We're going to build our own six-axis collaborative arm, about 3,000 a year, and the first big customer is a rental firm. Their units get knocked about, sprayed with coolant mist and moved to a new job every few weeks. A fitter has to be able to swap any joint on site with hand tools. Price it for the middle of the market. The arm works beside people, so it must stop itself when it bumps someone. If power goes it has to stay up, sink no more than 60 mm at the tool, and still be freed by hand.

It carries 10 kg, gripper included, at 1300 mm reach, and returns to a point within 0.15 mm. I want 100°/s at base and shoulder and 160°/s at the other joints. Every joint should turn a full turn either way, except the elbow, which needs 150° each way. The arm alone must stay under 32 kg so two people can lift it. It runs on 48 V, 350 W in typical work, and needs IP54.

The tool face is ISO 9409-1-50-4-M6. The foot takes four M8 on a 170 mm circle, like the firm's stands, and stays inside 210 mm, supply plug aside. Supply a pedestal too: it grows out of a cell frame of slotted aluminium profile (8 mm slots, 40 mm pitch) and puts the foot 180 to 240 mm up. Include a small two-finger gripper for parts up to 1 kg. The cell gives it 6 bar air and 24 V signals, and it mustn't drop the part when either fails.

## Design

**What the load asks**

The worst static case is the arm straight and level. The payload alone gives 98 N × 1.30 m = 127 N m at the shoulder and 98 N × 0.688 m = 67 N m at the elbow. With the links' own weight I estimate 252 and 113 N m, to be confirmed when the links are weighed. At wrist 1 the tool face is at most √(115.7² + 92.2²) = 148 mm from the axis, so the payload asks 14.5 N m, or about 18 N m with the wrist's weight. The base axis lifts nothing, but its bearing and screws carry the shoulder's full tilting moment.

**1. Three joint sizes, not one**

One size for all six axes would save tools. But gear and motor weigh 4.4 kg in the large joint and 0.85 kg in the small one. Three large joints at the wrist would add nearly 11 kg at 1.18 m or more, which is over 120 N m at a shoulder with 23 N m to spare. So base and shoulder are large (151 mm across), the elbow medium (116 mm) and the wrists small (90 mm). All share one layout: output at one end, lid at the other, port at the side.

**2. The arms pass side by side**

With both tubes in one plane, their centre lines at 150° of fold lie closer than the two radii (98 mm) until 196 mm from the elbow, so they would collide. I set the upper arm 176 mm beside the base axis and the forearm 48.2 mm. The bare tubes then pass with 127.8 − 55 − 43 = 29.8 mm between them, and the elbow folds 168°. An empty casting, the elbow counterpart, carries the forearm back.

Reach is 612 + 572.3 + 115.7 = 1300 mm.

**3. Strain wave gears on hollow motors**

One arc minute of backlash moves the tool 0.38 mm at full reach, which rules out ordinary planetary gears. Strain wave gears of 101:1 also leave the middle open.

| Joint | Continuous: motor × 101 × 0.7 | Gear's mean limit | Asked |
|---|---|---|---|
| Large | 3.9 N m → 276 N m, rated 275 | 281 N m | 252 N m |
| Medium | 1.7 N m → 120 N m | 140 N m | 113 N m |
| Small | 0.65 N m → 46 N m, rated 45 | 64 N m | 18 N m |

A crossed roller bearing in each gear carries the link. An optical disc on the motor shaft gives speed. An 18-bit magnetic ring on the output gives position: one count is 2π × 1300 / 262,144 = 0.03 mm at the tool. The ring repeats each turn, so the controller must also store the turn; how it checks that after a release by hand is still to be worked out.

**4. A pin brake that can slip**

A spring-applied disc brake stops without sag, but needs length round the shaft and several watts to stay open. I use a steel star clamped between bronze shields on the motor shaft, and a spring-lifted pin that rises between its arms. Holding the pin down takes 0.3² × 15 Ω = 1.35 W. Pressing the solenoid's plunger with the lid off frees the joint.

The star slips at 3.7 N m in the large joint. At the low end of its 10 % tolerance that holds 3.7 × 0.9 × 101 = 336 N m; the elbow holds 145 N m. Gear friction raises a hard stop to an estimated 587 N m, below the gear's momentary 841 N m.

The price is sag. Three arms let the motor turn up to 120°, or 1.2° at the joint. The elbow's star has the fastest tips, and two arms would strike the pin more gently. But they would give 1.8° and let the gripper's fingertips sink 64 mm, 4 mm too far. So it has three as well, and the elbow is held to 160°/s.

The third arm gives that star 1.37 times the moment of inertia. The stress in the arm that strikes goes with √1.37 × 160 / 180 = 1.04, so the 1070 MPa of two arms at 180°/s becomes 1110 MPa. The strip is ordered with a yield of at least 1300 MPa. How many such stops it stands is to be tested. The pin's stem bends with 560 MPa, too much for C45, so the pins are 42CrMo4, tempered to yield at 900 MPa.

**5. Joints that come off with a spanner**

The gap between joints is 5.5 mm high, so an M6x14 screw cannot be put in from outside. The screws therefore stand in the port first. Their heads pass through keyholes in the next flange, and a 10 mm twist locks them. A flat torque spanner, under 3.5 mm thick, then reaches the hexagons through the gap.

Twelve M6 at 8 N m pull 8 / (0.19 × 0.006) = 7 kN each. Friction at 0.15 on the 130 mm circle holds 12 × 7 kN × 0.15 × 0.065 m = 819 N m, above the 587 N m stop. The elbow has less to spare: ten M4 at 3 N m hold 284 N m against 254 N m, so its grip is to be tested.

A slit PTFE ring with a rubber ring over it closes each turning gap. The rubber ring is threaded over the housing before the joint goes on, and both go into place once the screws are tight.

**6. Tubes for the links**

A cast link needs a large tool for each length. Sawn 6063 tube does not. The upper arm is 110 mm with a 3 mm wall, bored to 2.5 mm at its ends. There the section modulus is 22,200 mm³, so a brake stop gives 587,000 / 22,200 = 26 MPa, and about three times that beside a pin's hole. Both are low for 6063-T6. The forearm is 86 mm. Spigots are bonded and pinned into both ends.

**7. Wires inside, air outside**

Slip rings for 48 V and 25 A would fill the joints. Two power wires and a bus pair twist through each hollow axis instead. In the large joint one turn of a wire 3.6 mm off centre over 122 mm uses 2.1 mm of length, and it has 4 mm of slack.

The small cable tube's 10 mm bore has no room left for hoses. The gripper's air and leads therefore run in an outer sleeve held by four bands.

Each joint has its own drive board. A second processor watches currents, rail and both encoders, and can stop the bridge and set the brake. In the large and medium joints an aluminium block leads the bridge's heat toward the housing.

**8. Foot, pedestal and gripper**

The cast foot has four ears, because a full flange would add metal between the bolts. A 160 mm slotted column, 200 mm high, and a 15.88 mm plate put it 215.9 mm up. A bistable valve behind a non-return valve keeps the gripper's state and its air.

**Making**

- Housings, counterpart, foot: die-cast A380, then machined. 3,000 to 9,000 of each housing size a year pay for tools. Their main hollows get 0.55° to 2° of draft.
- Lids: moulded PP on foam gaskets. Bands: moulded PA6.
- Output flanges, end plates, tube ends, tool flange: turned 6061, for true pilots.
- Motor shafts: 42CrMo4, turned and ground at the seats.
- Brake stars and shields: cut from hardened steel and hard-rolled bronze strip.
- Bought: gears, frameless motors, bearings, encoders, solenoids, plugs, gripper, valve, fasteners.

**Assembly and service**

1. Build the gear with its shaft, bearings, end plate and rotor.
2. Glue the stator into the housing, then screw in the gear.
3. Add brake stack and encoder disc, then the output flange with its cable tube.
4. Add pin, carrier, encoder ring and board, and test the joint on the bench.
5. Screw elbow and wrist 1 to their end rings, then bond and pin the tubes.
6. Build outward from the foot: feed the leads, twist each joint on or set each tube's root flange down, tighten, fit the alignment screw.
7. Fit rings, wire guards and plugs, close the lids, calibrate.
8. Fit gripper, bands and sleeve.

A joint swap reverses steps 7 and 6 at both of the joint's flanges. At elbow and wrist 1 one of these is the bonded end ring, whose screws are reached through its gap with the seal rolled aside.

**Check against the brief**

- 10 kg at 1300 mm: not shown yet. 275 against 252 N m at the shoulder and 120 against 113 N m at the elbow leave under a tenth on estimated link weights, so the links must be weighed and both motors run hot under load. The elbow has only 7 N m spare, so a load centred more than about 70 mm beyond that reach needs a lower payload.
- Return within 0.15 mm: to be tested.
- Speed: set to 120°/s at base and shoulder, 160°/s at the elbow and 180°/s at the wrists, which needs 2020, 2690 and 3030 rpm at the motors; to be tested under load.
- Turning range: met by the joints themselves, 360° either way and 168° at the elbow, where the cell leaves the bare arm room to swing. Missed with the sleeve on, where the program must stay within its slack. There are no hard stops. The controller therefore holds the joints to narrower limits whenever the sleeve is on. These are active when the arm leaves the works, and only a fitter who has taken the sleeve off may lift them. Their figures are to be found on the first arm, by turning the joints slowly, singly and together, until the sleeve starts to pull. A full turn with a gripper needs a self-locking electric one fed through the arm: would the buyer take that instead of air? The model below still has the air gripper.
- Arm mass: 28.9 kg by estimate against 32 kg; open until confirmed on the scales.
- 48 V: met. 350 W typical: to be tested.
- IP54: to be tested, once the foot, which is open below, has a gasket; the model has none.
- Coolant mist: the lid gaskets are EPDM foam, which oil swells, so they must become NBR foam.
- Knocks: lids and joints still need impact tests.
- Stopping on contact with a person: to be tested, but not at full speed: 120°/s moves the tool at 2.7 m/s, too fast to hit anyone. The controller needs a lower limit near people, found by measuring contact forces to ISO/TS 15066.
- Power loss: at the tool face the pins allow 27.0 + 14.3 + 2.4 = 44 mm with the tool down, and up to 46 mm with the wrist at its worst angle. The gripper's fingertips, 183 mm beyond the face, can sink up to 30.7 + 18.1 + 6.2 = 55 mm when the tool points outward. Brake slip adds to that, so 60 mm is to be tested at both. Release by hand: missed, because it works only after the joint's lid is unscrewed, which is too slow for someone pinned by the arm. Each joint's lid needs a recessed, sealed push button over the plunger, to be included in the IP54 test. Still to be worked out are the force that frees a pin with the arm's weight on it, the button's own return, and its way through the domed lid and past the wires. A freed shoulder or elbow lets the arm fall, so each button must carry a warning to hold the arm up first; at those two a second person must do it. The model below has no such buttons yet; they and the figures for the sleeve's limits hold up its release.
- Joint swap with hand tools: provided for; to be tried by a fitter.
- Tool face: met in size, four M6 on 50 mm, a 31.5 mm recess and a 6 mm dowel hole; the H7 fits of recess and hole and the h8 of the 63 mm spigot must still go into the model. Foot: met, 190 mm over the ears with four M8 on 170 mm. Pedestal: met, 215.9 mm and matching slots.
- Gripper: parts of 1 kg and holding on through a failure are to be tested. Its pin fingers are not for the arm's full 10 kg.
- Middle-market price: not costed; quotes for castings and bought parts are needed before release.

design.py (build123d, millimetres) builds the pieces and their assembly, and ends with product, the parts list, where each made piece names the folder of its shop programs. Its other words: bodies: what moves as one, the first standing still; joins: how the copies of a body hold; joints: a tree, each at 0 in the pose drawn; stops: copies that meet at the end of a range; couples: gears, screws, belts and cables; followers: pushed along until they touch; springs: their two ends; cables: drawn only; order: each copy with the way it comes from, and how far; show: about six seconds of the product at work; stands: false if it is held, hung or bolted down; mounted: what a wall, door or bench holds; yearly: how many are made in a year; spec: the ratings, loads, sizes and flows of such a product; drives: what moves each axis; tools: tool points with their payload; tolerances: datums, sizes and fits that matter, by piece. Part 1 of 4:

FILE: design.py
"""Six-axis collaborative arm, 10 kg payload, 1300 mm reach, on its pedestal with gripper and sleeve."""

import functools
import math
from collections import defaultdict
from types import SimpleNamespace as Sizes

from build123d import *


# ---------------------------------------------------------------- arm and pose
UPPER_ARM, FOREARM = 612, 572.3
BASE_TURN, ARM_LEAN, FOREARM_DROP = 46, 8, 28
RATIO = 101

# ---------------------------------------------------------------- fasteners
# Every metric thread goes in with a removable thread locker.
PITCH = {2: 0.4, 2.5: 0.45, 3: 0.5, 4: 0.7, 5: 0.8, 6: 1, 8: 1.25}
CLEAR = {2: 2.4, 2.5: 2.9, 3: 3.4, 4: 4.5, 5: 5.5, 6: 6.6, 8: 9}
CAP_HEAD = {2: (3.8, 1.5), 2.5: (4.5, 2), 3: (5.5, 2.5), 4: (7, 3), 5: (8.5, 4), 6: (10, 5), 8: (13, 6)}  # ISO 4762: across, key
BUTTON_HEAD = {3: (5.7, 1.65, 2), 8: (14, 4.4, 5)}  # ISO 7380: across, high, key
SUNK_HEAD = {5: (11.2, 3), 8: (17.9, 5)}  # ISO 10642: across, key
HEX_HEAD = {3: (5.5, 2, 2), 4: (7, 2.8, 2.5), 6: (10, 4, 4)}  # ISO 4017: across flats, high; key of its socket
CAPTIVE_WASHER = {3: (6, 0.5), 4: (8, 0.8), 6: (11, 0.8)}  # across, thick; hardened
WASHER = Sizes(bore=8.4, d=16, thick=1.6)  # ISO 7089, M8
STANDOFF = Sizes(m=3, across=5.5, stud=6, depth=6)
CLIP_LUG_WIDE, CLIP_HOLE = 4, 2  # DIN 471

# ---------------------------------------------------------------- common to all joints
LIP, RIM = 8, 2.5  # from the output face to the housing; the flange's bright rim in that gap
RING_HIGH, SLIDER_WALL, FLAT_RING_WALL = 5.3, 1.5, 2.4
SLIDER_SLIT, RING_BEAD, RING_BEAD_WIDE, RING_GRIP = 1.2, 0.5, 1.5, 0.75  # RING_GRIP: the flat ring's stretch, on the radius
RING_LIP = Sizes(root_z=4, root=0.9, tip=0.85, lean=0.8, bent=0.5)  # bent: how far the housing's end presses it down
RING_SEAT = Sizes(high=2, wall=1)  # the output flange's collar inside the sliding ring
TUBE_SEAL_SQUEEZE, TUBE_SEAL_STRETCH = 0.8, 0.02
PILOT_DEEP = 7
FIT, BOND, PRESS = 0.06, 0.06, 0.012  # on the diameter: play of a pilot and of a glued seat, grip of a bearing seat
CAM_GRIP, LINER_GRIP, DISC_GRIP = 0.035, 0.04, 0.035  # likewise: grip of wave generator, cable tube and encoder disc
TUBE_BOND = 0.15  # likewise: play in an arm tube's bored end
TRUE_FIT = 0.012  # likewise: play of the seats that centre the wave generator and the encoder ring
DOWEL_GRIP, DOWEL_PLAY = 0.02, 0.03  # likewise: a dowel in the piece that holds it, and in the one that it locates
OUT_DOWEL_SLOT, OUT_DOWEL_TRUE = 0.5, 0.02  # an output dowel's room along its slot, and its position zone about the spigot
EDGE_BREAK = 0.4  # on cut edges that a hand meets
TWIST = 10  # length of a keyhole along its bolt circle
ALIGN_AT = 4  # alignment screw, behind the port's face
ALIGN_DEEP, ALIGN_OVER = 7, 1  # its hole in a pilot, and how far that runs on past a wall that it opens
DRAFT, PORT_DRAFT = 1, 0.55
LID_WALL, LID_SKIRT, LID_BEAD, LID_FLOOR, LID_RECESS = 2.2, 3.2, 1.4, 2, 6.6
LID_RIM = 0.4  # radius on the rim of each screw recess, which leaves no feather edge on the steep side
LID_ROWS = [(0, 1), (0.3, 0.985), (0.55, 0.96), (0.75, 0.915), (0.89, 0.85), (0.97, 0.775), (1, 0.7)]  # shares of height and of radius
GASKET, GASKET_SET, GASKET_WIDE = 3, 2, 3.2  # foam, squeezed by a third
SPIGOT, O_RING, BEARING_WIDE, OUTPUT_GRIP = 4, 1.5, 7, 5
BRIM_SEAL = Sizes(cord=1, land=0.2, wide=1.4, deep=0.78)  # O-ring in the end plate, on the flexspline's brim
AIR_GAP, WINDING_RIM = 0.6, 2.2
SHIELD, STAR, WAVE, SHIM = 0.76, 1.9, 1.1, 0.5  # brake stack from the shaft's shoulder, with a shield on each side of the star
WAVES, WAVE_SQUEEZE, BRAKE_FLAT, STAR_TIP = 4, 0.4, 0.9, 2.2
PIN = Sizes(d=5.9, bore=6.1, shank=10, pocket_d=3.8, pocket=4, collar_d=12, collar=2.5, stem_d=5, tip_d=3.8, fillet=0.4, stroke=3, boss=10)
SPRING = Sizes(d=3.6, wire=0.25, coils=8, fitted=6, free=13.5)  # 0.6 N engaged, 1 N released
SOLENOID = Sizes(d=11, high=20, foot=1.8, mouth=6, m=2, screws=[(-9, -3.5), (-9, 3.5)])
CARRIER, BOARD, BOARD_STANDOFF = 2.28, 1.6, 10
TUBE_BEARING = Sizes(section=3, wide=4, race=0.9, flange=0.75, flange_thick=0.8)  # F6703, F6702 and F6701
MAGNET = Sizes(boss=0.3, track=2.5, high=7.2, wall=4.5, slit=0.6, m=2, screw=6, screw_out=2.3, screw_z=5.3, head_at=2.5)  # the output encoder's ring and its clamping hub
READER = Sizes(long=13, wide=14, m=2, screw_at=(10, 2.5), peg_d=2, peg=2, peg_y=5)
OPTICAL, MAGNETIC = Sizes(name="Optical", thick=3, peg_x=3, screw=5), Sizes(name="Magnetic", thick=4, peg_x=6.5, screw=6)
LINE_PITCH = 0.125  # of the optical reader, and of every disc's track, which runs between the reader's pegs
CARRIER_DOWEL = Sizes(d=3, long=8, deep=5.5, slack=0.5)  # slack: along its slot
HEAT_BLOCK = Sizes(long=24, wide=22.225, high=7.938, m=3, screw=8, screw_y=6.5)
HEAT_PAD = Sizes(long=24, wide=22, thick=2.5)
BRIDGE_TURN = 38  # round the board, from the motor's socket to the six transistors
GUARD = Sizes(wide=15, thick=2, notch=12.4, play=0.2, above_sleeve=2, ledge=1.5, ledge_high=2, neck=6, neck_high=3, barb=0.5, ramp=4, arm=2, slot=1.5)
TIE = Sizes(wide=2.5, thick=1, lock=4.5)
GROMMET = Sizes(squeeze=0.3, brim=1.8, lip=1.2, shank=8, mouth=3.4, head=3, stub=3, bead=0.4, flat=0.6, slit=0.2)
WIRE_GAP = 0.4  # between wires that lie side by side

# Keyed plugs: poles, pitch, width, mated height and solder pin
PIN_PLAY = 0.2
POWER_LINK = Sizes(name="Power link", poles=2, pitch=5, wide=9, high=15, pin=1.5, amps=32)
POWER_PHASE = Sizes(name="Power phase", poles=3, pitch=5, wide=9, high=15, pin=1.5, amps=32)
WRIST_LINK = Sizes(name="Wrist link", poles=2, pitch=3.5, wide=5, high=11, pin=1.3, amps=17)
WRIST_PHASE = Sizes(name="Wrist phase", poles=3, pitch=3.5, wide=7, high=11, pin=1.1, amps=12)
ENCODER_LINK = Sizes(name="Encoder", poles=5, pitch=1.5, wide=4.5, high=8, pin=0.5, amps=1)
BRAKE_LINK = Sizes(name="Brake", poles=2, pitch=2, wide=4.5, high=8, pin=0.6, amps=2)
BUS_LINK = Sizes(name="Bus", poles=2, pitch=1.5, wide=4.5, high=8, pin=0.5, amps=1)
TOOL_LINK, TOOL_BUS = Sizes(**{**vars(WRIST_LINK), "name": "Tool link"}), Sizes(**{**vars(BUS_LINK), "name": "Tool bus"})
TOOL_LEAD = Sizes(name="Tool lead", poles=8, pitch=1.5, wide=4.5, high=8, pin=0.5, amps=1)


def tan(degrees):
    return math.tan(math.radians(degrees))


def module(**given):
    """One size of joint. Its axis is z, from the output face toward the lid; its side port looks along +x."""
    s = Sizes(**given)
    s.r, s.port_r, s.step_r, s.hub_r = s.d / 2, s.d / 2 - 2, s.d / 2 - 3.5, s.race_d / 2 - 0.5
    s.rim_z = s.seam + LID_SKIRT - GASKET_SET
    s.gear_angles = [180 + 360 * k / s.screws for k in range(s.screws)]
    s.flange_angles = [a + 180 / s.screws for a in s.gear_angles]
    s.out_angles = [180 + 360 * (k + 0.5) / s.out_screws for k in range(s.out_screws)]
    s.twist = math.degrees(TWIST / (s.pcd / 2))
    s.cam_z, s.race_z = s.out_z + SPIGOT + 1, s.out_z + s.spline
    s.brim_z = s.race_z + s.race + 1
    s.seat_z = s.brim_z + s.brim + s.end_plate
    s.gear_head_z = s.seat_z + 2 * s.gear_m - s.gear_screw
    s.bearing_z = (s.out_z + SPIGOT - BEARING_WIDE, s.seat_z - 2 - BEARING_WIDE)
    s.stack_z = s.seat_z + 1.5 + s.winding
    s.stack_top = s.stack_z + s.stack
    s.brake_z = s.stack_top + s.winding + 1
    s.sleeve_r, s.sleeve_top = s.motor_d / 2 + s.wall, s.brake_z - PIN.collar
    s.clip_z = s.brake_z + 2 * SHIELD + STAR + WAVE + SHIM
    s.disc_z, s.shaft_top, s.carrier_z = s.brake_z + 8, s.brake_z + 12, s.brake_z + 16
    s.carrier_top = s.carrier_z + CARRIER
    s.board_z = s.carrier_top + BOARD_STANDOFF
    s.board_top = s.board_z + BOARD
    s.tube_bearing_r, s.magnet_z = s.tube_d / 2 + TUBE_BEARING.section, s.carrier_top + TUBE_BEARING.flange_thick
    s.tube_z, s.tube_foot, s.tube_top = 2 - PILOT_DEEP, s.bearing_z[0] - SHIM - 1, s.magnet_z + MAGNET.high
    s.brim_top, s.brim_seal_r = s.brim_z + s.brim, s.race_d / 2 + BRIM_SEAL.land + BRIM_SEAL.wide / 2
    s.spigot_r, s.cam_r = s.pitch_d / 2 + 0.5, s.pitch_d / 2 - 1 - s.flex_bearing
    s.pin_r, s.deck_r, s.reader_r = s.motor_d / 2 + 4.5, s.post_r + 4, s.brake_d / 2 + 3
    s.riser_r, s.journal_r, s.bearing_r = s.post_r - 0.5, (s.journal + PRESS) / 2, (s.bearing_d - PRESS) / 2
    s.guard_r, s.bridge_r = s.riser_r - 2.5, s.riser_r - 7 * s.lead
    s.cam_seat_r, s.disc_seat_r, s.shim_r = (s.journal + CAM_GRIP) / 2 + 1.5, (s.brake_d + DISC_GRIP) / 2 - 1, 0.7 * s.brake_d
    s.disc_lines = round(2 * math.pi * (s.reader_r + OPTICAL.peg_x) / LINE_PITCH)
    return s


# rated: the motor's continuous torque through the gear at 70 %; peak: the controller's limit; gear_limits: the gear's mean and momentary torque.
# The level arm with 10 kg asks 252 N m of the shoulder and 113 N m of the elbow, which both hold for good.
# star: root is an arm's width carried on to the axis, and window gives place and diameter of both ends of the opening in it.
LARGE = module(
    name="Large", d=151, port_z=89.3, port_x=86.7, top=178, seam=141, slope=19, tilt=5,
    post_r=65.5, posts={30: 45, -30: 45, 90: 35, -90: 35, 150: 25, -150: 25},  # angle of each lid screw: its standoff
    wall=3.2, web=3, rib=6, screws=12, pcd=130, m=6, screw=14, thread=11.5, access=5.2, pilot=116, plate=3.5, seal_r=71.5, align=20,
    gear=32, gear_d=142, race_d=114, pitch_d=81, out_z=9, outer_z=13, spline=18, race=16, brim=3, end_plate=5, flex_bearing=9,
    gear_m=5, gear_screw=40, out_pcd=98, out_screw=16, journal=40, bearing_d=52, rotor_bore=37, shaft_bore=23,
    motor_d=110, gap_d=70, stack=30, winding=6, slots=24, brake_d=30, clip=Sizes(groove=28.6, thick=1.5, lug=5, back=3.5, gap=4.2), tube_d=17, tube_bar=19.05,
    pin_angle=60, phase_angle=-120, reader_angle=180, inlet_angle=115, clamp_angle=75, wire=3.2, lead=2.6, link=POWER_LINK, phase=POWER_PHASE,
    out_screws=16, out_dowel=(6, 16), dowel_angle=-60, tube_wire=3.2, cooled=True,
    star=Sizes(arms=3, hub_r=20, root=18, fillet=9, window=((22, 7), (37, 2.5))),
    rated=275, peak=330, speed=120, motor_torque=3.9, gear_limits=(281, 841), slip=3.7, wave_strip=0.7, wave_force=520)
MEDIUM = module(
    name="Medium", d=116, port_z=67.9, port_x=68, top=138, seam=105, slope=21, tilt=4,
    post_r=49.5, posts={36: 30, -36: 30, 144: 15, -144: 15},
    wall=3, web=4, rib=7.5, screws=10, pcd=96, m=4, screw=12, thread=10, access=3.4, pilot=85, plate=3.5, seal_r=53.5, align=20,
    gear=25, gear_d=110, race_d=86, pitch_d=64, out_z=7, outer_z=10, spline=15, race=13, brim=3, end_plate=4, flex_bearing=7,
    gear_m=4, gear_screw=35, out_pcd=75, out_screw=12, journal=30, bearing_d=42, rotor_bore=28, shaft_bore=19,
    motor_d=85, gap_d=55, stack=16, winding=5, slots=18, brake_d=25, clip=Sizes(groove=23.9, thick=1.2, lug=4.4, back=3, gap=4.2), tube_d=15, tube_bar=17.462,
    pin_angle=72, phase_angle=-108, reader_angle=180, inlet_angle=120, clamp_angle=75, wire=2.8, lead=2, link=POWER_LINK, phase=POWER_PHASE,
    out_screws=16, out_dowel=(5, 12), dowel_angle=-72, tube_wire=2.2, cooled=True,
    star=Sizes(arms=3, hub_r=17, root=18, fillet=13, window=((19.5, 7), (29, 2))),
    rated=120, peak=150, speed=160, motor_torque=1.7, gear_limits=(140, 369), slip=1.6, wave_strip=0.5, wave_force=270)
SMALL = module(
    name="Small", d=90, port_z=61.7, port_x=54, top=115, seam=91, slope=20, tilt=4,
    post_r=36.5, posts={72: 20, -72: 20, 180: 12},
    wall=3, web=6, rib=6.5, screws=10, pcd=74, m=3, screw=10, thread=8, access=2.8, pilot=66, plate=3.5, seal_r=41.5, align=16,
    gear=20, gear_d=84, race_d=66, pitch_d=51, out_z=6, outer_z=9, spline=13, race=9, brim=2, end_plate=3, flex_bearing=5.5,
    gear_m=3, gear_screw=25, out_pcd=58, out_screw=10, journal=25, bearing_d=37, rotor_bore=23, shaft_bore=15.5,
    motor_d=60, gap_d=39, stack=14, winding=4.5, slots=18, brake_d=20, clip=Sizes(groove=19, thick=1.2, lug=4, back=2.6, gap=3.6), tube_d=12, tube_bar=14.287,
    pin_angle=36, phase_angle=-108, reader_angle=144, inlet_angle=90, clamp_angle=115, wire=2.2, lead=1.6, link=WRIST_LINK, phase=WRIST_PHASE,
    out_screws=12, out_dowel=(3, 8), dowel_angle=-36, tube_wire=2.2, cooled=False,
    star=Sizes(arms=3, hub_r=13.5, root=12.5, fillet=8, window=((15, 3.5), (18, 2))),
    rated=45, peak=56, speed=180, motor_torque=0.65, gear_limits=(64, 191), slip=0.65, wave_strip=0.35, wave_force=135)
MODULES = (LARGE, MEDIUM, SMALL)
CABLE_TUBE_WALL, POST_WIDE, PORT_WALL, PORT_FLOOR, GEAR_BOSS, PORT_BOSS = 1, 6, 2.4, 2, 9, 9.5

# ---------------------------------------------------------------- tubes and bands
TUBE_WALL, TUBE_END_WALL, TUBE_LAP, SPIGOT_WALL = 3, 2.5, 22, 5
TUBE_PIN = Sizes(d=3, long=5, head_d=5.2, head=1.8)  # ISO 8746
ROOT_HIGH, END_HIGH, TUBE_PIN_AT = 13, 10.5, 6
# pins: the angles of a tube's pins on its flange and on its end ring, each between two screws
UPPER = Sizes(name="Upper arm", d=110, span=UPPER_ARM, root=LARGE, end=MEDIUM, pins=(90, 108), bands=(63, 372), band_turn=(40, 40), band_eyelets=(20, 32))
FORE = Sizes(name="Forearm", d=86, span=FOREARM, root=MEDIUM, end=SMALL, pins=(108, 108), bands=(64, 370), band_turn=(165, 175), band_eyelets=())
for tube in (UPPER, FORE):
    tube.length = tube.span - tube.root.port_x - ROOT_HIGH - END_HIGH - tube.end.port_x
    tube.seat_r = tube.d / 2 - TUBE_END_WALL
    tube.lap_r = tube.seat_r - TUBE_BOND / 2
BAND = Sizes(wide=14, thick=3.2, gap=3, boss_d=7.4, lug_long=9, screw=3.5, screw_long=20, eyelet_d=3, draft=0.6)
SADDLE = Sizes(apart=6, d=3.2, long=28, tie_at=10, tie_d=1.6)  # two rails under the sleeve
SLEEVE_D, SLEEVE_OFF = 25, 18  # SLEEVE_OFF: from a tube's face to the sleeve's middle

# ---------------------------------------------------------------- base and pedestal
BASE = Sizes(d=150, high=38, wall=4.5, footprint=190, pcd=170, hole=8.5, ear_wide=26, ear_high=8.5, pocket_z=16, inlet_z=21, inlet_m=20)
DOWEL_D, DOWEL_LONG, DOWEL_R, DOWEL_SLOT, DOWEL_DEEP = 8, 16, 66, 1, 9
COLUMN_WIDE, COLUMN_HIGH, POST_SIDE, SIDE_POST_HIGH, SLOT_PITCH = 160, 200, 40, 186, 40
SLOT = Sizes(mouth=8, lip=4.5, wide=20, deep=12)  # groove 8 of the 40 mm profile series
PLATE_D, PLATE_THICK, PLATE_FLAT = 228, 15.88, 112
MOUNT_Z = COLUMN_HIGH + PLATE_THICK
TIE_PLATE = Sizes(long=80, high=46, thick=4.76, z=163)
CLAMP = Sizes(wide=38, deep=36, high=36, top=MOUNT_Z - 4, screw_x=12, screw_down=5, cable_at=24, grip=0.6)
ARM_CABLE_D = 10

# ---------------------------------------------------------------- tool flange and gripper
TOOL = Sizes(d=87, high=30.5, spigot_d=63, spigot=6.5, recess_d=31.5, recess=6.2, pcd=50, dowel=6, sink=7)  # ISO 9409-1-50-4-M6
TOOL_ROOM = Sizes(d=62, deep=17, well_d=40, well=19.5, board_d=60, board_flat=27.5, screw_r=26, pad_d=7, pad_z=-15.5, pad_fillet=3.5)
CONNECTOR = Sizes(m=8, hole=8.1, out=9, flange=(8.4, 12, 2), nut_d=10, nut=2.5, seal_z=-6, cord=1, groove_d=6.5, pin_d=0.6, pin_r=1.7)  # M8, IEC 61076-2-104
SEAL_LEAD_IN = Sizes(angle=15, start=9.5, end=11)  # for the connector's O-ring, ISO 3601-2; its depths under the flat
TOOL_SOCKET_AT, TOOL_FLAT_R, TOOL_FLAT_HIGH, TOOL_FLAT_WALL = 12.5, 41.5, 10.5, 1  # above that wall the flat's sides are bevelled
ADAPTER_THICK, ADAPTER_PILOT, ADAPTER_SCREW_X = 9, 5.5, 8
TOOL_DOWEL_LONG, TOOL_DOWEL_OUT = 12, 3.5  # the pilot enters before the dowel
HOLDER = Sizes(thick=3.04, wide=24, start=18, crank_x=33, rise=8.5, angle=35, sleeve_x=69, end=87, screws=[(25, -7), (25, 7)], slot=(7.5, 3.5), slots_apart=21, tie_d=2.5)
BRACKET = Sizes(deep=24, stem=30, shelf_z=48, shelf_end=70, left=-28, leg=21, right=30, leg_end=112, screws=(82, 102), radius=4)
GRIPPER = Sizes(wide=42, deep=26, guide_z=128, guide_wide=70, guide_deep=30, end=157, jaw_x=20, jaw_end=165, stroke=8, cover_screws=(-19, 5))
FINGER = Sizes(d=4, long=18, tip_d=5.5, tip=4, collar_d=7, collar=2, flats=5.5, m=4, thread=6.5, relief=1.3, relief_d=3)
VALVE = Sizes(wide=24, deep=14, high=30, z=16, silencer_d=9, silencer=12)

UP, DOWN = (Align.CENTER, Align.CENTER, Align.MIN), (Align.CENTER, Align.CENTER, Align.MAX)


# ================================================================ sketches and holes
def broken(points):
    """A closed outline; a third number on a corner chamfers it by so much."""
    out = []
    for before, here, after in zip(points[-1:] + points[:-1], points, points[1:] + points[:1]):
        for other in (before, after) if len(here) == 3 else (None,):
            share = here[2] / math.dist(here[:2], other[:2]) if other else 0
            out.append(tuple(here[i] + ((other or here)[i] - here[i]) * share for i in (0, 1)))
    return out


def outline(points, plane=Plane.XY):
    return plane * Face(Wire.make_polygon(broken(points)))


def half_section(points):
    """The sketch of a round piece, from (radius, z)."""
    return outline(points, Plane.XZ)


def ring(inner, outer, low, high, edge=0):
    return [(r, z, edge) if edge and r else (r, z) for r, z in ((inner, low), (outer, low), (outer, high), (inner, high))]


def polar(radius, angle, z=0):
    return Rot(0, 0, angle) * Pos(radius, 0, z)


def radial(radius, angle, z):
    """A place on a round face, with its z pointing outward."""
    return polar(radius, angle, z) * Rot(0, 90, 0)


FLIP = Rot(180, 0, 0)


def hole(place, d, depth, sink=0, ream=False, pointed=False):
    """A drilled hole that enters at place and runs along its -z."""
    return Sizes(place=place, d=d, depth=depth, sink=sink, ream=ream, tip=0.3 * d * pointed, tap=0)


def tapped(place, m, length, pitch=None, through=False, sink=0):
    pitch = pitch or PITCH[m]
    return Sizes(place=place, d=round(m - pitch + 0.001, 2 if m < 3 else 1), depth=length + 2 * pitch, sink=sink, ream=False, tip=0, tap=m, pitch=pitch, length=length, through=through)


def drills(holes):
    """What those holes take away."""
    solids = []
    for h in holes:
        mouth = (h.tap or h.d) / 2
        side = [(h.d / 2, -h.depth)] + ([(h.d / 2, -h.length), (mouth, -h.length)] if h.tap else [])
        side += [(mouth, mouth - h.sink / 2), (h.sink / 2 + 0.2, 0.2)] if h.sink else [(mouth, 0.2)]
        solids.append(h.place * Solid.revolve(half_section([(0, -h.depth - h.tip), *side, (0, 0.2)]), 360, Axis.Z))
    return solids


def drafted_rib(inner, outer, wide, top, foot, draft=DRAFT):
    """A rib along x with a round inner end, of that width at its top and wider toward its foot."""
    wires = []
    for z in (top, foot):
        half, centre = wide / 2 + abs(z - top) * tan(draft), inner + wide / 2
        corners = [(centre, -half, z), (outer, -half, z), (outer, half, z), (centre, half, z)]
        nose = Edge.make_three_point_arc(corners[3], (centre - half, 0, z), corners[0])
        wires.append(Wire([*(Edge.make_line(a, b) for a, b in zip(corners, corners[1:])), nose]))
    return Solid.make_loft(wires, ruled=True)


# ================================================================ housings
def port(s):
    """The side port's face, with z pointing out of it."""
    return Pos(s.port_x, 0, s.port_z) * Rot(0, 90, 0)


def seam_plane(s, above=0):
    return Plane(Pos(0, 0, s.rim_z + above) * Rot(0, -s.slope, 0))


def face_threads(s, face):
    return [tapped(face * polar(s.pcd / 2, a), s.m, s.thread) for a in s.flange_angles]


def alignment_thread(s, face, radius):
    place, wall = face * radial(radius, 180, -ALIGN_AT), radius - s.pilot / 2
    return [hole(place, 3.2, wall - 7), tapped(place, 3, wall + 1, through=True)]


def port_neck(s):
    """The side port's outside: round at its face, flaring into the barrel."""
    dip, count = 0.15, 32

    def rib(t):
        points = []
        for k in range(count):
            a = math.radians(180 + k * 360 / count)
            flare = 1.4 + s.r / 12 * math.sin(2 * a) ** 2 + (s.port_z - s.port_r - LIP - 3) * min(math.cos(a), 0) ** 4
            y, z = ((s.port_r + flare * t * t) * f(a) for f in (math.sin, math.cos))
            proud = (math.hypot(s.port_x, s.port_r * math.sin(a)) - s.r + dip) * (1 - t) ** 2 - dip
            points.append(Vector(math.sqrt((s.r + proud) ** 2 - y * y), y, s.port_z + z))
        return points

    rows = [rib(k / 4) for k in range(5)] + [[Vector(0, 0.9 * p.Y, s.port_z + 0.9 * (p.Z - s.port_z)) for p in rib(1)]]
    wires = [Wire([Edge.make_spline(row, periodic=True, parameters=list(range(count + 1)))]) for row in rows]
    skin = [*Shell.make_loft(wires[:5]).faces(), *Shell.make_loft(wires[4:], ruled=True).faces()]
    return Solid(Shell([Face(wires[0]), *skin, Face(wires[5])])).fix()


def alignment_pad(s):
    return port(s) * radial(s.port_r - 1, 180, -ALIGN_AT) * Solid.make_cone(3.7, 3.1, 1.6)


@functools.cache
def housing_skin(size):
    s = next(m for m in MODULES if m.name == size)
    with BuildPart() as skin:
        with Locations((0, 0, LIP)):
            Cylinder(s.r, s.top, rotation=(0, 0, 180), align=UP)
        add(port_neck(s))
        add(alignment_pad(s))
        split(bisect_by=seam_plane(s), keep=Keep.BOTTOM)
    return skin.part


def wall_inside(s, z):
    """Radius of the barrel's drafted inside."""
    return s.r - s.wall - (s.rim_z + s.r * tan(s.slope) - z) * tan(DRAFT)


def gear_bore(s):
    """Seats of the gear and of the stator, from the output end."""
    stop = s.motor_d / 2 - WINDING_RIM + 0.7
    return [(s.gear_d / 2 + 0.5, LIP), (s.gear_d / 2, LIP + 0.5), (s.gear_d / 2, s.seat_z), (s.motor_d / 2 + 0.5, s.seat_z),
            (s.motor_d / 2, s.seat_z + 0.5), (s.motor_d / 2, s.stack_top), (stop, s.stack_top), (stop, s.sleeve_top)]


def lid_room(s):
    """The hollow on the lid side, round the stator's sleeve, its ribs and the posts"""
    floor, top, posts = s.seat_z + s.wall + 0.5, s.top + 20, [*s.posts, s.dowel_angle]
    with BuildPart() as room:
        with BuildSketch(Plane.XZ) as section:
            Polygon((0, s.sleeve_top), (s.sleeve_r, s.sleeve_top), (s.sleeve_r + (s.sleeve_top - floor) * tan(DRAFT), floor),
                    (wall_inside(s, floor), floor), (wall_inside(s, top), top), (0, top), align=None)
            fillet(section.vertices().group_by(Axis.Y)[0], 1.2)
        revolve(axis=Axis.Z)
        add([Rot(0, 0, a) * drafted_rib(s.sleeve_r - GEAR_BOSS, s.r, GEAR_BOSS, s.seat_z + 2 * s.gear_m + 6, floor - 1) for a in s.gear_angles], mode=Mode.SUBTRACT)
        add([Rot(0, 0, a) * drafted_rib(s.post_r - POST_WIDE / 2, s.r, POST_WIDE, s.carrier_z, floor - 1) for a in posts], mode=Mode.SUBTRACT)
        add([Rot(0, 0, a) * drafted_rib(s.sleeve_r - s.web, s.r, s.web, s.sleeve_top, floor - 1) for a in posts + [s.pin_angle] * (s is not LARGE)], mode=Mode.SUBTRACT)
        add(Rot(0, 0, s.pin_angle + 180) * drafted_rib(-s.pin_r - PIN.boss / 2, 3 - s.sleeve_r, PIN.boss, s.sleeve_top, floor - 1), mode=Mode.SUBTRACT)
        with BuildSketch(polar(s.motor_d / 2, s.phase_angle, s.sleeve_top + 1)):  # notch for the motor's leads
            Rectangle(2 * s.wall + 3, 3 * s.lead + 4)
        extrude(amount=s.stack_top + 0.4 - s.sleeve_top - 1, taper=3)
    return room.part


def port_room(s):
    """The hollow of the side port, with a rib for each screw and a window for the wires"""
    inner, barrel = s.port_r - PORT_WALL, s.gear_d / 2 + PORT_FLOOR
    deep = s.port_x - math.sqrt(barrel ** 2 - (inner - 3) ** 2)
    with BuildPart() as room:
        with Locations(port(s)):
            Cone(inner - deep * tan(PORT_DRAFT), inner, deep, align=DOWN)
        ribs = [(a, s.rib) for a in s.flange_angles] + [(180, 6)]
        add([port(s) * Rot(0, 0, a) * drafted_rib(s.pilot / 2 - 1, s.port_r, wide, 0, -deep - 1, PORT_DRAFT) for a, wide in ribs], mode=Mode.SUBTRACT)
        if s is LARGE:  # a round boss in each rib
            with Locations(*(port(s) * polar(s.pcd / 2, a) for a in s.flange_angles)):
                Cone(PORT_BOSS / 2 + deep * tan(PORT_DRAFT), PORT_BOSS / 2, deep, align=DOWN, mode=Mode.SUBTRACT)
        revolve(half_section([(0, 0), (-barrel, 0), (-barrel, s.seat_z), (-wall_inside(s, s.top) - PORT_FLOOR - 0.1, s.top), (0, s.top)]), Axis.Z, mode=Mode.SUBTRACT)
        with BuildSketch(port(s) * Pos(-2 * s.wire, 0, -PILOT_DEEP)):
            RectangleRounded(9 * s.wire, 9 * s.wire, 2 * s.wire)
        extrude(amount=s.r - s.wall - 4 - s.port_x + PILOT_DEEP, taper=3)
    return room.part


def pilot_bore(s, face):
    return hole(face, s.pilot, PILOT_DEEP + 0.5, sink=s.pilot + 1)


def housing_holes(s):
    """Gear screws, ways for the driver, posts, the carrier's dowel, brake pin and alignment screw."""
    return [*(tapped(polar(s.pcd / 2, a, s.seat_z) * FLIP, s.gear_m, 2 * s.gear_m + 1.5) for a in s.gear_angles),
            *(hole(polar(s.pcd / 2, a, s.seat_z) * FLIP, s.access, s.wall + 2) for a in s.flange_angles),
            *(tapped(polar(s.post_r, a, s.carrier_z), 3, 6) for a in s.posts),
            hole(polar(s.post_r, s.dowel_angle, s.carrier_z), CARRIER_DOWEL.d - PRESS, CARRIER_DOWEL.deep + 1, ream=True),
            hole(polar(s.pin_r, s.pin_angle, s.sleeve_top), PIN.bore, PIN.shank + 0.5, sink=PIN.bore + 2 * PIN.fillet, pointed=True),
            hole(polar(s.pin_r, s.pin_angle, s.sleeve_top), PIN.pocket_d, PIN.spring_seat),
            *alignment_thread(s, port(s), s.port_r + 0.6)]


def make_housing(s):
    with BuildPart() as housing:
        add(housing_skin(s.name))
        add(lid_room(s), mode=Mode.SUBTRACT)
        add(port_room(s), mode=Mode.SUBTRACT)
        revolve(half_section([(0, LIP), *gear_bore(s), (0, s.sleeve_top)]), Axis.Z, mode=Mode.SUBTRACT)
        add(drills([pilot_bore(s, port(s))]), mode=Mode.SUBTRACT)
        add(drills(face_threads(s, port(s)) + housing_holes(s)), mode=Mode.SUBTRACT)
    return housing.part


COUNTER_FACE = Pos(0, 0, LIP) * FLIP  # where the counterpart meets the elbow's output
COUNTER_FLOOR, COUNTER_POST = LIP + PILOT_DEEP - 1, MEDIUM.board_top - 15  # the posts end flat, below the slanted seam


def counterpart_room():
    """The counterpart's hollow, with bosses for the flange screws and posts for the lid"""
    s, floor = MEDIUM, COUNTER_FLOOR
    with BuildPart() as room:
        with BuildSketch(Plane.XZ) as section:
            Polygon((0, floor), (wall_inside(s, floor), floor), (wall_inside(s, s.top + 20), s.top + 20), (0, s.top + 20), align=None)
            fillet(section.vertices().group_by(Axis.Y)[0].sort_by(Axis.X)[-1], 1.2)
        revolve(axis=Axis.Z)
        add([Rot(0, 0, a) * drafted_rib(s.pcd / 2 - s.m, s.r, 2 * s.m, LIP + 3 * s.m + 3, floor - 1) for a in s.flange_angles], mode=Mode.SUBTRACT)
        add(Rot(0, 0, 180) * drafted_rib(s.pilot / 2 + 0.8, s.r, 4.5, floor + 1.5, floor - 1), mode=Mode.SUBTRACT)
        add([Rot(0, 0, a) * drafted_rib(s.post_r - POST_WIDE / 2, s.r, POST_WIDE, COUNTER_POST, floor - 1) for a in s.posts], mode=Mode.SUBTRACT)
    return room.part


def counterpart_holes():
    s = MEDIUM
    return [*face_threads(s, COUNTER_FACE), *(tapped(polar(s.post_r, a, COUNTER_POST), 3, 8) for a in s.posts),
            *alignment_thread(s, COUNTER_FACE, s.r), *alignment_thread(s, port(s), s.port_r + 0.6)]


def make_elbow_counterpart():
    s = MEDIUM
    with BuildPart() as counterpart:
        add(housing_skin(s.name))
        add(counterpart_room(), mode=Mode.SUBTRACT)
        add(port_room(s), mode=Mode.SUBTRACT)
        add(drills([pilot_bore(s, port(s)), pilot_bore(s, COUNTER_FACE)]), mode=Mode.SUBTRACT)
        add(drills(face_threads(s, port(s)) + counterpart_holes()), mode=Mode.SUBTRACT)
    return counterpart.part


# ================================================================ lids and rings
def slanted_circle(radius, z, slope):
    """The ellipse in which a sloping plane cuts a cylinder."""
    plane = Plane(Pos(0, 0, z) * Rot(0, -slope, 0))
    return Wire([Edge.make_ellipse(radius / math.cos(math.radians(slope)), radius, plane)])


def lid_dome(s, inset=0):
    """The lid's crown above its seat; inset gives a smaller one inside it."""
    seat = s.rim_z + GASKET_SET
    rows = [(s.r * wide - inset * (1 - 0.8 * high ** 6), seat + (s.top - inset - seat) * high, s.slope + (s.tilt - s.slope) * high) for high, wide in LID_ROWS]
    if inset:
        rows[0] = (rows[0][0], seat - 0.5, s.slope)
    else:
        rows[0] = (rows[0][0], seat + 0.5, s.slope)
    return Solid.make_loft([slanted_circle(*row) for row in rows])


def lid_band(s, low, high, low_r, high_r):
    seat = s.rim_z + GASKET_SET
    return Solid.make_loft([slanted_circle(s.r + low_r, seat + low, s.slope), slanted_circle(s.r + high_r, seat + high, s.slope)], ruled=True)


def lid_seats(s):
    return [polar(s.post_r, angle, s.board_top + standoff + LID_FLOOR) for angle, standoff in s.posts.items()]


def lid_outside(s):
    with BuildPart() as outside:
        add(lid_dome(s))
        add(lid_band(s, -LID_SKIRT, 1.4, LID_BEAD, LID_BEAD - 0.1))
        with Locations(*lid_seats(s)):
            Cone(LID_RECESS / 2, LID_RECESS / 2 + 0.5, 20, rotation=(0, 0, 180), align=UP, mode=Mode.SUBTRACT)
        fillet(outside.faces().filter_by(GeomType.CONE).edges().filter_by(GeomType.BSPLINE), LID_RIM)
    return outside.part


def lid_inside(s):
    with BuildPart() as inside:
        add(lid_dome(s, LID_WALL))
        add(lid_band(s, -LID_SKIRT, 0, 0.35, 0.2))
        with Locations(*(seat * Pos(0, 0, -LID_FLOOR) for seat in lid_seats(s))):
            Cone(LID_RECESS / 2 + 1.6, LID_RECESS / 2 + 2.2, 22, align=UP, mode=Mode.SUBTRACT)
            Cylinder(CLEAR[3] / 2, LID_FLOOR, align=UP)
    return inside.part


def make_lid(s):
    with BuildPart() as lid:
        add(lid_outside(s))
        add(lid_inside(s), mode=Mode.SUBTRACT)
    return lid.part


def make_lid_gasket(s):
    stretch = 1 / math.cos(math.radians(s.slope))
    with BuildPart() as gasket:
        with BuildSketch():
            Ellipse(s.r * stretch, s.r)
            Ellipse((s.r - GASKET_WIDE) * stretch, s.r - GASKET_WIDE, mode=Mode.SUBTRACT)
        extrude(amount=GASKET)
    return gasket.part


def ring_bead(radius, wide, deep=RING_BEAD):
    """The flat ring's bead, and its groove in the sliding ring"""
    low, high = (RING_HIGH - wide) / 2, (RING_HIGH + wide) / 2
    return [(radius, low), (radius - deep, low), (radius - deep, high), (radius, high)]


def sliding_ring_section(s):
    """Both ends of the bore are eased to clear the fillet at the flange's shoulder"""
    inner, ease = s.step_r + 0.05, 0.3
    outer = inner + SLIDER_WALL
    return [(outer, 0), *ring_bead(outer, RING_BEAD_WIDE), (outer, RING_HIGH),
            (inner + ease, RING_HIGH), (inner, RING_HIGH - 2 * ease), (inner, 2 * ease), (inner + ease, 0)]


def make_sliding_ring(s):
    with BuildPart() as slider:
        revolve(half_section(sliding_ring_section(s)), Axis.Z)
        with Locations((s.step_r, 0)):
            Box(3 * SLIDER_WALL, SLIDER_SLIT, RING_HIGH, align=UP, mode=Mode.SUBTRACT)
    return slider.part


def flat_ring_section(s):
    """At its free size, drawn into the sliding ring that stretches it. Its greased lip leans outward and is drawn into the housing's end, which bends it with 0.1 N a millimetre."""
    inner, lip = s.step_r + 0.05 + SLIDER_WALL - RING_GRIP, RING_LIP
    outer, tip_z = inner + FLAT_RING_WALL, LIP - RIM + lip.bent
    return [(outer, 0), (outer, lip.root_z), (inner + lip.root, lip.root_z), (inner + lip.lean + lip.tip, tip_z), (inner + lip.lean, tip_z),
            (inner, lip.root_z), *ring_bead(inner, RING_BEAD_WIDE - 0.2, RING_BEAD - 0.1)[::-1], (inner, 0)]


def make_flat_ring(s):
    with BuildPart() as band:
        revolve(half_section(flat_ring_section(s)), Axis.Z)
    return band.part


def make_tube_seal(s):
    """At a tube's end. At its free size, drawn into the seat that stretches it and the two shoulders that squeeze it by an eighth."""
    with BuildPart() as seal:
        revolve(half_section(ring(s.seal_r * (1 - TUBE_SEAL_STRETCH), s.r - 0.5, -TUBE_SEAL_SQUEEZE / 2, LIP - RIM + TUBE_SEAL_SQUEEZE / 2, 0.4)), Axis.Z)
    return seal.part


# ================================================================ flanges, tubes
def keyhole(s):
    """A screw's head passes the wide end, and a twist brings its shank to the narrow one"""
    radius = s.pcd / 2
    with BuildSketch() as sketch:
        SlotArc(Edge.make_circle(radius, start_angle=0, end_angle=s.twist), s.m + 0.5)
        with Locations(polar(radius, s.twist)):
            Circle(CAPTIVE_WASHER[s.m][0] / 2 + 0.25)
    return sketch.face()


def keyholes(s):
    return [Rot(0, 0, a) * keyhole(s) for a in s.flange_angles]


def keyed_plate(s, seat_r, thick):
    """Half section from a pilot's end, over the bright rim and the keyhole plate, to the hub."""
    pilot = (s.pilot - FIT) / 2
    return [(pilot, -PILOT_DEEP, 0.5), (pilot, 0), (s.r - 1.2, 0, 0.4), (s.r - 1.2, RIM), (seat_r, RIM), (seat_r, thick), (s.hub_r, thick)]


def alignment_hole(s, depth=ALIGN_DEEP):
    return hole(radial(s.pilot / 2, 180, -ALIGN_AT), 3.1, depth)


def output_flange_section(s):
    spigot, top, seat, tube = s.spigot_r - TRUE_FIT / 2, s.out_z + SPIGOT, s.bearing_z[0] - SHIM, s.tube_d / 2
    groove, bore, bearing = s.spigot_r - 0.8 * O_RING, s.tube_d / 2 - CABLE_TUBE_WALL, (s.bearing_d + TRUE_FIT) / 2
    return [(bore, -PILOT_DEEP, 0.5), *keyed_plate(s, s.step_r, RIM + RING_SEAT.high), (s.hub_r, s.out_z, 0.3), (spigot, s.out_z),
            (spigot, s.out_z + 0.8), (groove, s.out_z + 0.8), (groove, s.out_z + 2.8), (spigot, s.out_z + 2.8), (spigot, top, 0.4),
            (bearing, top, 0.5), (bearing, seat), (s.bearing_d / 2 - 2, seat), (s.bearing_d / 2 - 2, s.tube_foot),
            (tube, s.tube_foot, 0.4), (tube, s.tube_z), (bore, s.tube_z)]


def output_screw_holes(s):
    places = [polar(s.out_pcd / 2, a, -PILOT_DEEP) * FLIP for a in s.out_angles]
    return ([hole(p, CAP_HEAD[s.gear_m][0] + 0.5, PILOT_DEEP + s.out_z - OUTPUT_GRIP) for p in places],
            [hole(p, CLEAR[s.gear_m], PILOT_DEEP + s.out_z + 0.5) for p in places])


def output_dowels(s):
    """Between the screws, on the face where flange and circular spline meet"""
    return [polar(s.out_pcd / 2, a, s.out_z) for a in (90, 270)]


def output_dowel_holes(s):
    d, long = s.out_dowel
    return [hole(place, d - DOWEL_GRIP, long / 2 + 1, ream=True) for place in output_dowels(s)]


def make_output_flange(s):
    counterbores, bores = output_screw_holes(s)
    with BuildPart() as flange:
        revolve(half_section(output_flange_section(s)), Axis.Z)
        revolve(half_section(ring(s.hub_r, s.step_r - RING_SEAT.wall, s.plate, RIM + RING_SEAT.high)), Axis.Z, mode=Mode.SUBTRACT)  # for the screws' heads
        extrude(keyholes(s), s.plate, dir=(0, 0, 1), mode=Mode.SUBTRACT)
        add(drills([*counterbores, *bores, *output_dowel_holes(s), alignment_hole(s)]), mode=Mode.SUBTRACT)
    return flange.part


def tube_pin_hole(tube, angle, z):
    """Blind, so that the arm stays shut"""
    return hole(radial(tube.seat_r, angle, z), TUBE_PIN.d, TUBE_PIN.long - TUBE_END_WALL + 0.5, pointed=True)


def root_flange_section(tube):
    s, lap, bore, pilot = tube.root, tube.lap_r, tube.seat_r - SPIGOT_WALL, (tube.root.pilot - FIT) / 2
    return [(bore, -PILOT_DEEP, 0.5), (pilot, -PILOT_DEEP, 0.5), (pilot, 0), (s.seal_r, 0, 0.4), (s.seal_r, LIP - RIM), (s.port_r, LIP - RIM, EDGE_BREAK),
            (s.port_r, LIP + 1), (tube.d / 2 + 0.5, ROOT_HIGH), (lap, ROOT_HIGH), (lap, ROOT_HIGH + TUBE_LAP, 0.8), (bore, ROOT_HIGH + TUBE_LAP, 0.5)]


def root_screw_holes(tube):
    s = tube.root
    places = [polar(s.pcd / 2, a, ROOT_HIGH) for a in s.flange_angles]
    return [hole(p, CAPTIVE_WASHER[s.m][0] + 0.5, ROOT_HIGH - s.plate) for p in places], [hole(p, CLEAR[s.m], ROOT_HIGH + 0.5) for p in places]


def root_cross_holes(tube):
    """For the alignment screw, right through a wall too thin to leave it a floor, and for the tube's pin"""
    wall = tube.root.pilot / 2 - tube.seat_r + SPIGOT_WALL
    depth = ALIGN_DEEP if wall > ALIGN_DEEP + ALIGN_OVER else wall + ALIGN_OVER
    return [alignment_hole(tube.root, depth), tube_pin_hole(tube, tube.pins[0], ROOT_HIGH + TUBE_PIN_AT)]


def make_root_flange(tube):
    counterbores, bores = root_screw_holes(tube)
    with BuildPart() as flange:
        revolve(half_section(root_flange_section(tube)), Axis.Z)
        add(drills([*counterbores, *bores, *root_cross_holes(tube)]), mode=Mode.SUBTRACT)
    return flange.part


def end_ring_section(tube):
    s, lap, top = tube.end, tube.lap_r, END_HIGH + TUBE_LAP
    wide_bore = (s.pcd - s.access) / 2 - 1.3
    return [(s.hub_r - 4, -PILOT_DEEP, 0.5), *keyed_plate(s, s.seal_r, s.plate), (s.hub_r, LIP), (tube.d / 2, LIP), (tube.d / 2, END_HIGH), (lap, END_HIGH),
            (lap, top, 0.6), (wide_bore, top, 0.3), (wide_bore, END_HIGH + 3), (s.hub_r - 4, END_HIGH + 3, 0.5)]


def end_ring_holes(tube):
    s, top = tube.end, END_HIGH + TUBE_LAP
    pin = tube_pin_hole(tube, tube.pins[1], END_HIGH + TUBE_PIN_AT)
    return [*(hole(polar(s.pcd / 2, a, top), s.access, top - LIP + 0.5) for a in s.flange_angles), alignment_hole(s), pin]


def make_end_ring(tube):
    with BuildPart() as end:
        revolve(half_section(end_ring_section(tube)), Axis.Z)
        extrude(keyholes(tube.end), tube.end.plate, dir=(0, 0, 1), mode=Mode.SUBTRACT)
        add(drills(end_ring_holes(tube)), mode=Mode.SUBTRACT)
    return end.part


def tube_holes(tube):
    spots = ((tube.pins[0], TUBE_PIN_AT), (-tube.pins[1], tube.length - TUBE_PIN_AT))
    return [hole(radial(tube.d / 2, angle, z), TUBE_PIN.d, TUBE_WALL + 1) for angle, z in spots]


def tube_seats(tube):
    """Both ends are bored for the spigots that are bonded in."""
    return [hole(end, 2 * tube.seat_r, TUBE_LAP + 1, sink=2 * tube.seat_r + 1) for end in (FLIP, Pos(0, 0, tube.length))]


def make_tube(tube):
    with BuildPart() as link:
        revolve(half_section(ring(tube.d / 2 - TUBE_WALL, tube.d / 2, 0, tube.length)), Axis.Z)
        add(drills(tube_seats(tube)), mode=Mode.SUBTRACT)
        add(drills(tube_holes(tube)), mode=Mode.SUBTRACT)
    return link.part


# ================================================================ strain wave gear, bought as one unit
# Teeth, flexspline and wave generator are the catalogue's; the gear maker makes the outer ring and all holes to the arm maker's drawing.
def gear_ring_holes(s, z, deep):
    """Screw holes, and between them the ways for a straight driver to the flange screws"""
    return ([hole(polar(s.pcd / 2, a, z), CLEAR[s.gear_m], deep) for a in s.gear_angles],
            [hole(polar(s.pcd / 2, a, z), s.access, deep) for a in s.flange_angles])


def roller_track(s, radius, grow):
    z, half = s.race_z + s.race / 2, s.race / 6 + grow
    reach = half - abs(radius - s.hub_r)
    return [(radius, z - reach), (s.hub_r + half, z), (radius, z + reach)]


def make_gear_outer_ring(s):
    outer = (s.gear_d - FIT) / 2
    screws, ways = gear_ring_holes(s, s.brim_z, s.brim_z)
    with BuildPart() as race:
        revolve(half_section([(outer, s.brim_z), (outer, s.outer_z, 0.5), (s.race_d / 2, s.outer_z), *roller_track(s, s.race_d / 2, 0.04), (s.race_d / 2, s.brim_z)]), Axis.Z)
        heads = [hole(polar(s.pcd / 2, a, s.outer_z) * FLIP, CAP_HEAD[s.gear_m][0] + 0.5, s.gear_head_z - s.outer_z) for a in s.gear_angles]
        add(drills(screws + ways + heads), mode=Mode.SUBTRACT)
    return race.part


def make_gear_inner_ring(s):
    top = s.race_z + s.race
    with BuildPart() as race:
        revolve(half_section([(s.spigot_r + 0.5, s.race_z), (s.hub_r, s.race_z), *roller_track(s, s.hub_r, 0), (s.hub_r, top), (s.spigot_r + 0.5, top)]), Axis.Z)
    return race.part


def output_threads(s):
    """At 6, 3 and 1.3 N m and a friction of 0.15, the screws alone hold 705, 338 and 113 N m, more than the slipping brake asks."""
    return [tapped(polar(s.out_pcd / 2, a, s.out_z) * FLIP, s.gear_m, s.out_screw - OUTPUT_GRIP + 2) for a in s.out_angles]


def make_circular_spline(s):
    """The flange's spigot alone centres it. The dowels stand in radial slots, which carry torque and take up the error in their spacing."""
    teeth, seal, (d, long) = s.pitch_d / 2 + 0.05, s.race_z - 3, s.out_dowel
    with BuildPart() as spline:
        revolve(half_section([(s.spigot_r, s.out_z, 0.5), (s.hub_r, s.out_z), (s.hub_r, seal), (s.hub_r - 1.5, seal), (s.hub_r - 1.5, s.race_z),
                              (teeth, s.race_z), (teeth, s.cam_z - 0.5), (s.spigot_r, s.cam_z - 0.5)]), Axis.Z)
        add(drills(output_threads(s)), mode=Mode.SUBTRACT)
        with BuildSketch(*output_dowels(s)):
            SlotCenterToCenter(OUT_DOWEL_SLOT, d + DOWEL_PLAY)
        extrude(amount=long / 2 + 1, mode=Mode.SUBTRACT)
    return spline.part


def make_gear_seal(s):
    low, outer = s.race_z - 2.7, s.race_d / 2
    with BuildPart() as seal:
        revolve(half_section([(outer, low), (outer, low + 2.4), (outer - 0.8, low + 2.4), (outer - 0.8, low + 1), (s.hub_r - 1.85, low + 2), (s.hub_r - 1.85, low + 1.2), (outer - 0.8, low)]), Axis.Z)
    return seal.part

def make_flexspline(s):
    inner, outer, top = s.pitch_d / 2 - 1, (s.gear_d - FIT) / 2, s.brim_z + s.brim
    screws, ways = gear_ring_holes(s, top, s.brim + 1)
    with BuildPart() as hat:
        revolve(half_section([(inner, s.cam_z), (inner + 1, s.cam_z), (inner + 1, s.race_z), (inner + 0.5, s.race_z + 1), (inner + 0.5, s.brim_z), (outer, s.brim_z),
                              (outer, top), (s.race_d / 2, top, 0.25), (s.race_d / 2, s.brim_z + 0.5), (inner, s.brim_z + 0.5)]), Axis.Z)
        add(drills(screws + ways), mode=Mode.SUBTRACT)
    return hat.part


def ball_row(inner, outer, low, wide):
    ball = (outer - inner) * 0.36
    with BuildSketch(Plane.XZ) as section:
        with Locations((outer, low)):
            Rectangle((outer - inner) * 0.4, wide, align=(Align.MAX, Align.MIN))
        with Locations((inner + ball, low + wide / 2)):
            RegularPolygon(ball, 10)
    return section.sketch


def make_flexible_bearing(s):
    wide = s.race_z - 1 - s.cam_z
    with BuildPart() as bearing:
        revolve(ball_row(s.cam_r + s.flex_bearing / 5, s.pitch_d / 2 - 1.03, s.cam_z, wide), Axis.Z)
        revolve(half_section(ring(s.cam_r, s.cam_r + s.flex_bearing / 4, s.cam_z, s.cam_z + wide)), Axis.Z)
    return bearing.part


def make_wave_generator(s):
    with BuildPart() as cam:
        with BuildSketch(Plane.XY.offset(s.cam_z)):
            Circle(s.cam_r)
            with BuildSketch(mode=Mode.SUBTRACT):
                Circle(s.cam_seat_r - CAM_GRIP / 2)
                with Locations((s.journal / 2 + 0.5, 0)):
                    Rectangle(5, s.journal, align=(Align.MIN, Align.CENTER), mode=Mode.SUBTRACT)
        extrude(amount=s.race_z - 1 - s.cam_z)
    return cam.part


# ================================================================ shaft, bearings, motor
def motor_shaft_section(s):
    journal, brake, bore, low = s.journal / 2, s.brake_d / 2, s.shaft_bore / 2, s.bearing_z[0]
    rotor, groove, clip_top = (s.rotor_bore - BOND) / 2, s.clip.groove / 2, s.clip_z + s.clip.thick
    return [(bore, low), (s.journal_r, low, 0.5), (s.journal_r, low + BEARING_WIDE), (s.cam_seat_r, low + BEARING_WIDE, 0.4), (s.cam_seat_r, s.race_z - 1),
            (journal + 3, s.race_z - 1), (journal + 3, s.race_z + 2), (journal + 1.5, s.race_z + 3.5), (journal + 1.5, s.bearing_z[1]), (s.journal_r, s.bearing_z[1]),
            (s.journal_r, s.stack_z - 1, 0.3), (rotor, s.stack_z - 1), (rotor, s.brake_z, 0.3), (brake, s.brake_z),
            (brake, s.clip_z - 0.1), (groove, s.clip_z - 0.1), (groove, clip_top), (brake, clip_top),
            (brake, s.disc_z, 0.3), (s.disc_seat_r, s.disc_z), (s.disc_seat_r, s.shaft_top, 0.4), (bore, s.shaft_top)]


def make_motor_shaft(s):
    with BuildPart() as shaft:
        revolve(half_section(motor_shaft_section(s)), Axis.Z)
        with Locations((s.journal / 2 + 0.5, 0, s.race_z - 1)):  # flat that drives the wave generator
            Box(5, s.journal, s.spline, align=(Align.MIN, Align.CENTER, Align.MAX), mode=Mode.SUBTRACT)
        with Locations((s.brake_d / 2 - BRAKE_FLAT, 0, s.brake_z)):  # flat that drives the brake's shields
            Box(5, s.brake_d, s.shaft_top, align=(Align.MIN, Align.CENTER, Align.MIN), mode=Mode.SUBTRACT)
    return shaft.part


def end_plate_section(s):
    """Its pilot centres it in the gear's brim; its rim stands clear of the housing."""
    seat, outer, low, pilot, under = s.bearing_d / 2, s.gear_d / 2 - 0.2, s.bearing_z[1], (s.race_d - TRUE_FIT) / 2, s.brim_top - s.brim / 2
    return [(s.bearing_r, low, 0.5), (seat + 3.5, low, 0.5), (seat + 3.5, under), (pilot, under, 0.2), (pilot, s.brim_top), (outer, s.brim_top), (outer, s.seat_z, 0.5),
            (seat - 2, s.seat_z), (seat - 2, low + BEARING_WIDE), (s.bearing_r, low + BEARING_WIDE)]


def make_end_plate(s):
    screws, ways = gear_ring_holes(s, s.seat_z, s.end_plate + 0.5)
    with BuildPart() as plate:
        revolve(half_section(end_plate_section(s)), Axis.Z)
        groove = ring(s.brim_seal_r - BRIM_SEAL.wide / 2, s.brim_seal_r + BRIM_SEAL.wide / 2, s.brim_top, s.brim_top + BRIM_SEAL.deep)
        revolve(half_section(groove), Axis.Z, mode=Mode.SUBTRACT)
        add(drills(screws + ways), mode=Mode.SUBTRACT)
    return plate.part


def make_bearing_inner_ring(s):
    with BuildPart() as race:
        revolve(half_section(ring(s.journal / 2, s.journal / 2 + 2.4, 0, BEARING_WIDE, 0.3)), Axis.Z)
        revolve(ball_row(s.journal / 2 + 1.9, s.bearing_d / 2, 0, BEARING_WIDE), Axis.Z, mode=Mode.SUBTRACT)
    return race.part


def make_bearing_outer_ring(s):
    with BuildPart() as race:
        revolve(ball_row(s.journal / 2 + 1.93, s.bearing_d / 2, 0, BEARING_WIDE), Axis.Z)
        chamfer(race.edges().filter_by(GeomType.CIRCLE).group_by(SortBy.RADIUS)[-1], 0.3)
    return race.part


def make_bearing_shim(s):
    """Its thickness is chosen to leave the shaft 0.05 of end play."""
    with BuildPart() as shim:
        revolve(half_section(ring(s.bearing_d / 2 - 2.5, s.bearing_d / 2 - 0.1, 0, SHIM)), Axis.Z)
    return shim.part


def make_stator(s):
    inner, outer = s.gap_d / 2, (s.motor_d - BOND) / 2
    with BuildPart() as stack:
        with BuildSketch():
            Circle(outer)
            Circle(inner, mode=Mode.SUBTRACT)
            with PolarLocations(inner, s.slots):
                Rectangle(2.4, 1.2, mode=Mode.SUBTRACT)
        extrude(amount=s.stack)
        for low in (-s.winding, s.stack):
            revolve(half_section(ring(inner + 1.5, s.motor_d / 2 - WINDING_RIM, low, low + s.winding, 1)), Axis.Z)
    return stack.part


def make_rotor(s):
    outer = s.gap_d / 2 - AIR_GAP
    with BuildPart() as rotor:
        with BuildSketch():
            Circle(outer)
            Circle(s.rotor_bore / 2, mode=Mode.SUBTRACT)
            with PolarLocations(outer, s.slots - 2):  # between the magnets
                Rectangle(5, 0.6, mode=Mode.SUBTRACT)
        extrude(amount=s.stack + 2)
        chamfer(rotor.edges().filter_by(GeomType.CIRCLE).group_by(SortBy.RADIUS)[0], 0.3)
    return rotor.part


def cable_tube_section(s):
    """Its foot is pressed into the output flange up to the shoulder; its top runs in the carrier's bearing and carries the encoder ring."""
    bore, body, foot, journal = s.tube_d / 2 - CABLE_TUBE_WALL, s.tube_bar / 2, (s.tube_d + LINER_GRIP) / 2, (s.tube_d - TRUE_FIT) / 2
    low, neck = s.tube_z + 0.5, s.magnet_z - TUBE_BEARING.wide - 0.8
    return [(bore, low), (foot, low, 0.3), (foot, s.tube_foot), (body, s.tube_foot), (body, neck), (journal, neck), (journal, s.tube_top, 0.3), (bore, s.tube_top)]


def make_cable_tube(s):
    with BuildPart() as liner:
        revolve(half_section(cable_tube_section(s)), Axis.Z)
    return liner.part


def make_o_ring(radius, cord):
    with BuildPart() as seal:
        with BuildSketch(Plane.XZ):
            with Locations((radius, 0)):
                RegularPolygon(cord / 2, 8)  # a round cord, squeezed by a fifth
        revolve(axis=Axis.Z)
    return seal.part


# ================================================================ brake
# The steel star slips between degreased bronze shields (friction 0.2), and the shim is chosen until it does so at the module's slip torque, within 10 %.
# Without any help from the gear's friction that holds 1.25 times the loaded level arm. With it, a stop asks 587, 254 and 103 N m at most: 70 % of the gear's momentary limit or less.
# At top speed the star strikes the pin with up to 1.5 kN, which bends the pin's stem with 560 MPa and presses on its bore with 28 MPa.
# The arm that strikes takes up the whole star's spin, with 1110 MPa at most; the elbow's star has the fastest tips, and so the elbow is held to 160 degrees a second.
def make_brake_shield(s):
    """A friction plate, which the shaft's flat drives."""
    with BuildPart() as shield:
        with BuildSketch():
            Circle(s.gap_d / 2 + 1)
            Circle(s.brake_d / 2 + 0.15, mode=Mode.SUBTRACT)
            with Locations((s.brake_d / 2 + 0.1 - BRAKE_FLAT, 0)):
                Rectangle(2 * BRAKE_FLAT, s.brake_d / 2, align=(Align.MIN, Align.CENTER))
        extrude(amount=SHIELD)
    return shield.part


def star_window(s):
    """Two round ends and the tangents between them."""
    (near, near_d), (far, far_d) = s.star.window
    angle = math.degrees(math.acos((near_d - far_d) / 2 / (far - near)))
    corners = [(near, near_d, -angle), (far, far_d, -angle), (far, far_d, angle), (near, near_d, angle)]
    a, b, c, d = ((Pos(x, 0) * polar(across / 2, turn)).position for x, across, turn in corners)
    with BuildSketch() as sketch:
        with BuildLine():
            Line(a, b)
            ThreePointArc(b, (far + far_d / 2, 0), c)
            Line(c, d)
            ThreePointArc(d, (near - near_d / 2, 0), a)
        make_face()
    return sketch.sketch


def make_brake_star(s):
    form, reach = s.star, s.pin_r - PIN.stem_d / 2 - 0.6
    with BuildPart() as star:
        with BuildSketch() as sketch:
            Circle(form.hub_r)
            with PolarLocations(0, form.arms):  # tapered, so that they bend evenly when they strike the pin
                Polygon((0, -form.root / 2), (reach + 1, -STAR_TIP / 2), (reach + 1, STAR_TIP / 2), (0, form.root / 2), align=None)
            Circle(reach, mode=Mode.INTERSECT)
            fillet([v for v in sketch.vertices() if abs(math.hypot(v.X, v.Y) - form.hub_r) < 0.01], form.fillet)
            Circle(s.brake_d / 2 + 0.15, mode=Mode.SUBTRACT)
            with PolarLocations(0, form.arms):  # takes out the steel that adds spin and hardly bends
                add(star_window(s), mode=Mode.SUBTRACT)
        extrude(amount=STAR)
    return star.part


def make_brake_shim(s):
    with BuildPart() as shim:
        revolve(half_section(ring(s.brake_d / 2 + 0.05, s.shim_r, 0, SHIM)), Axis.Z)
    return shim.part
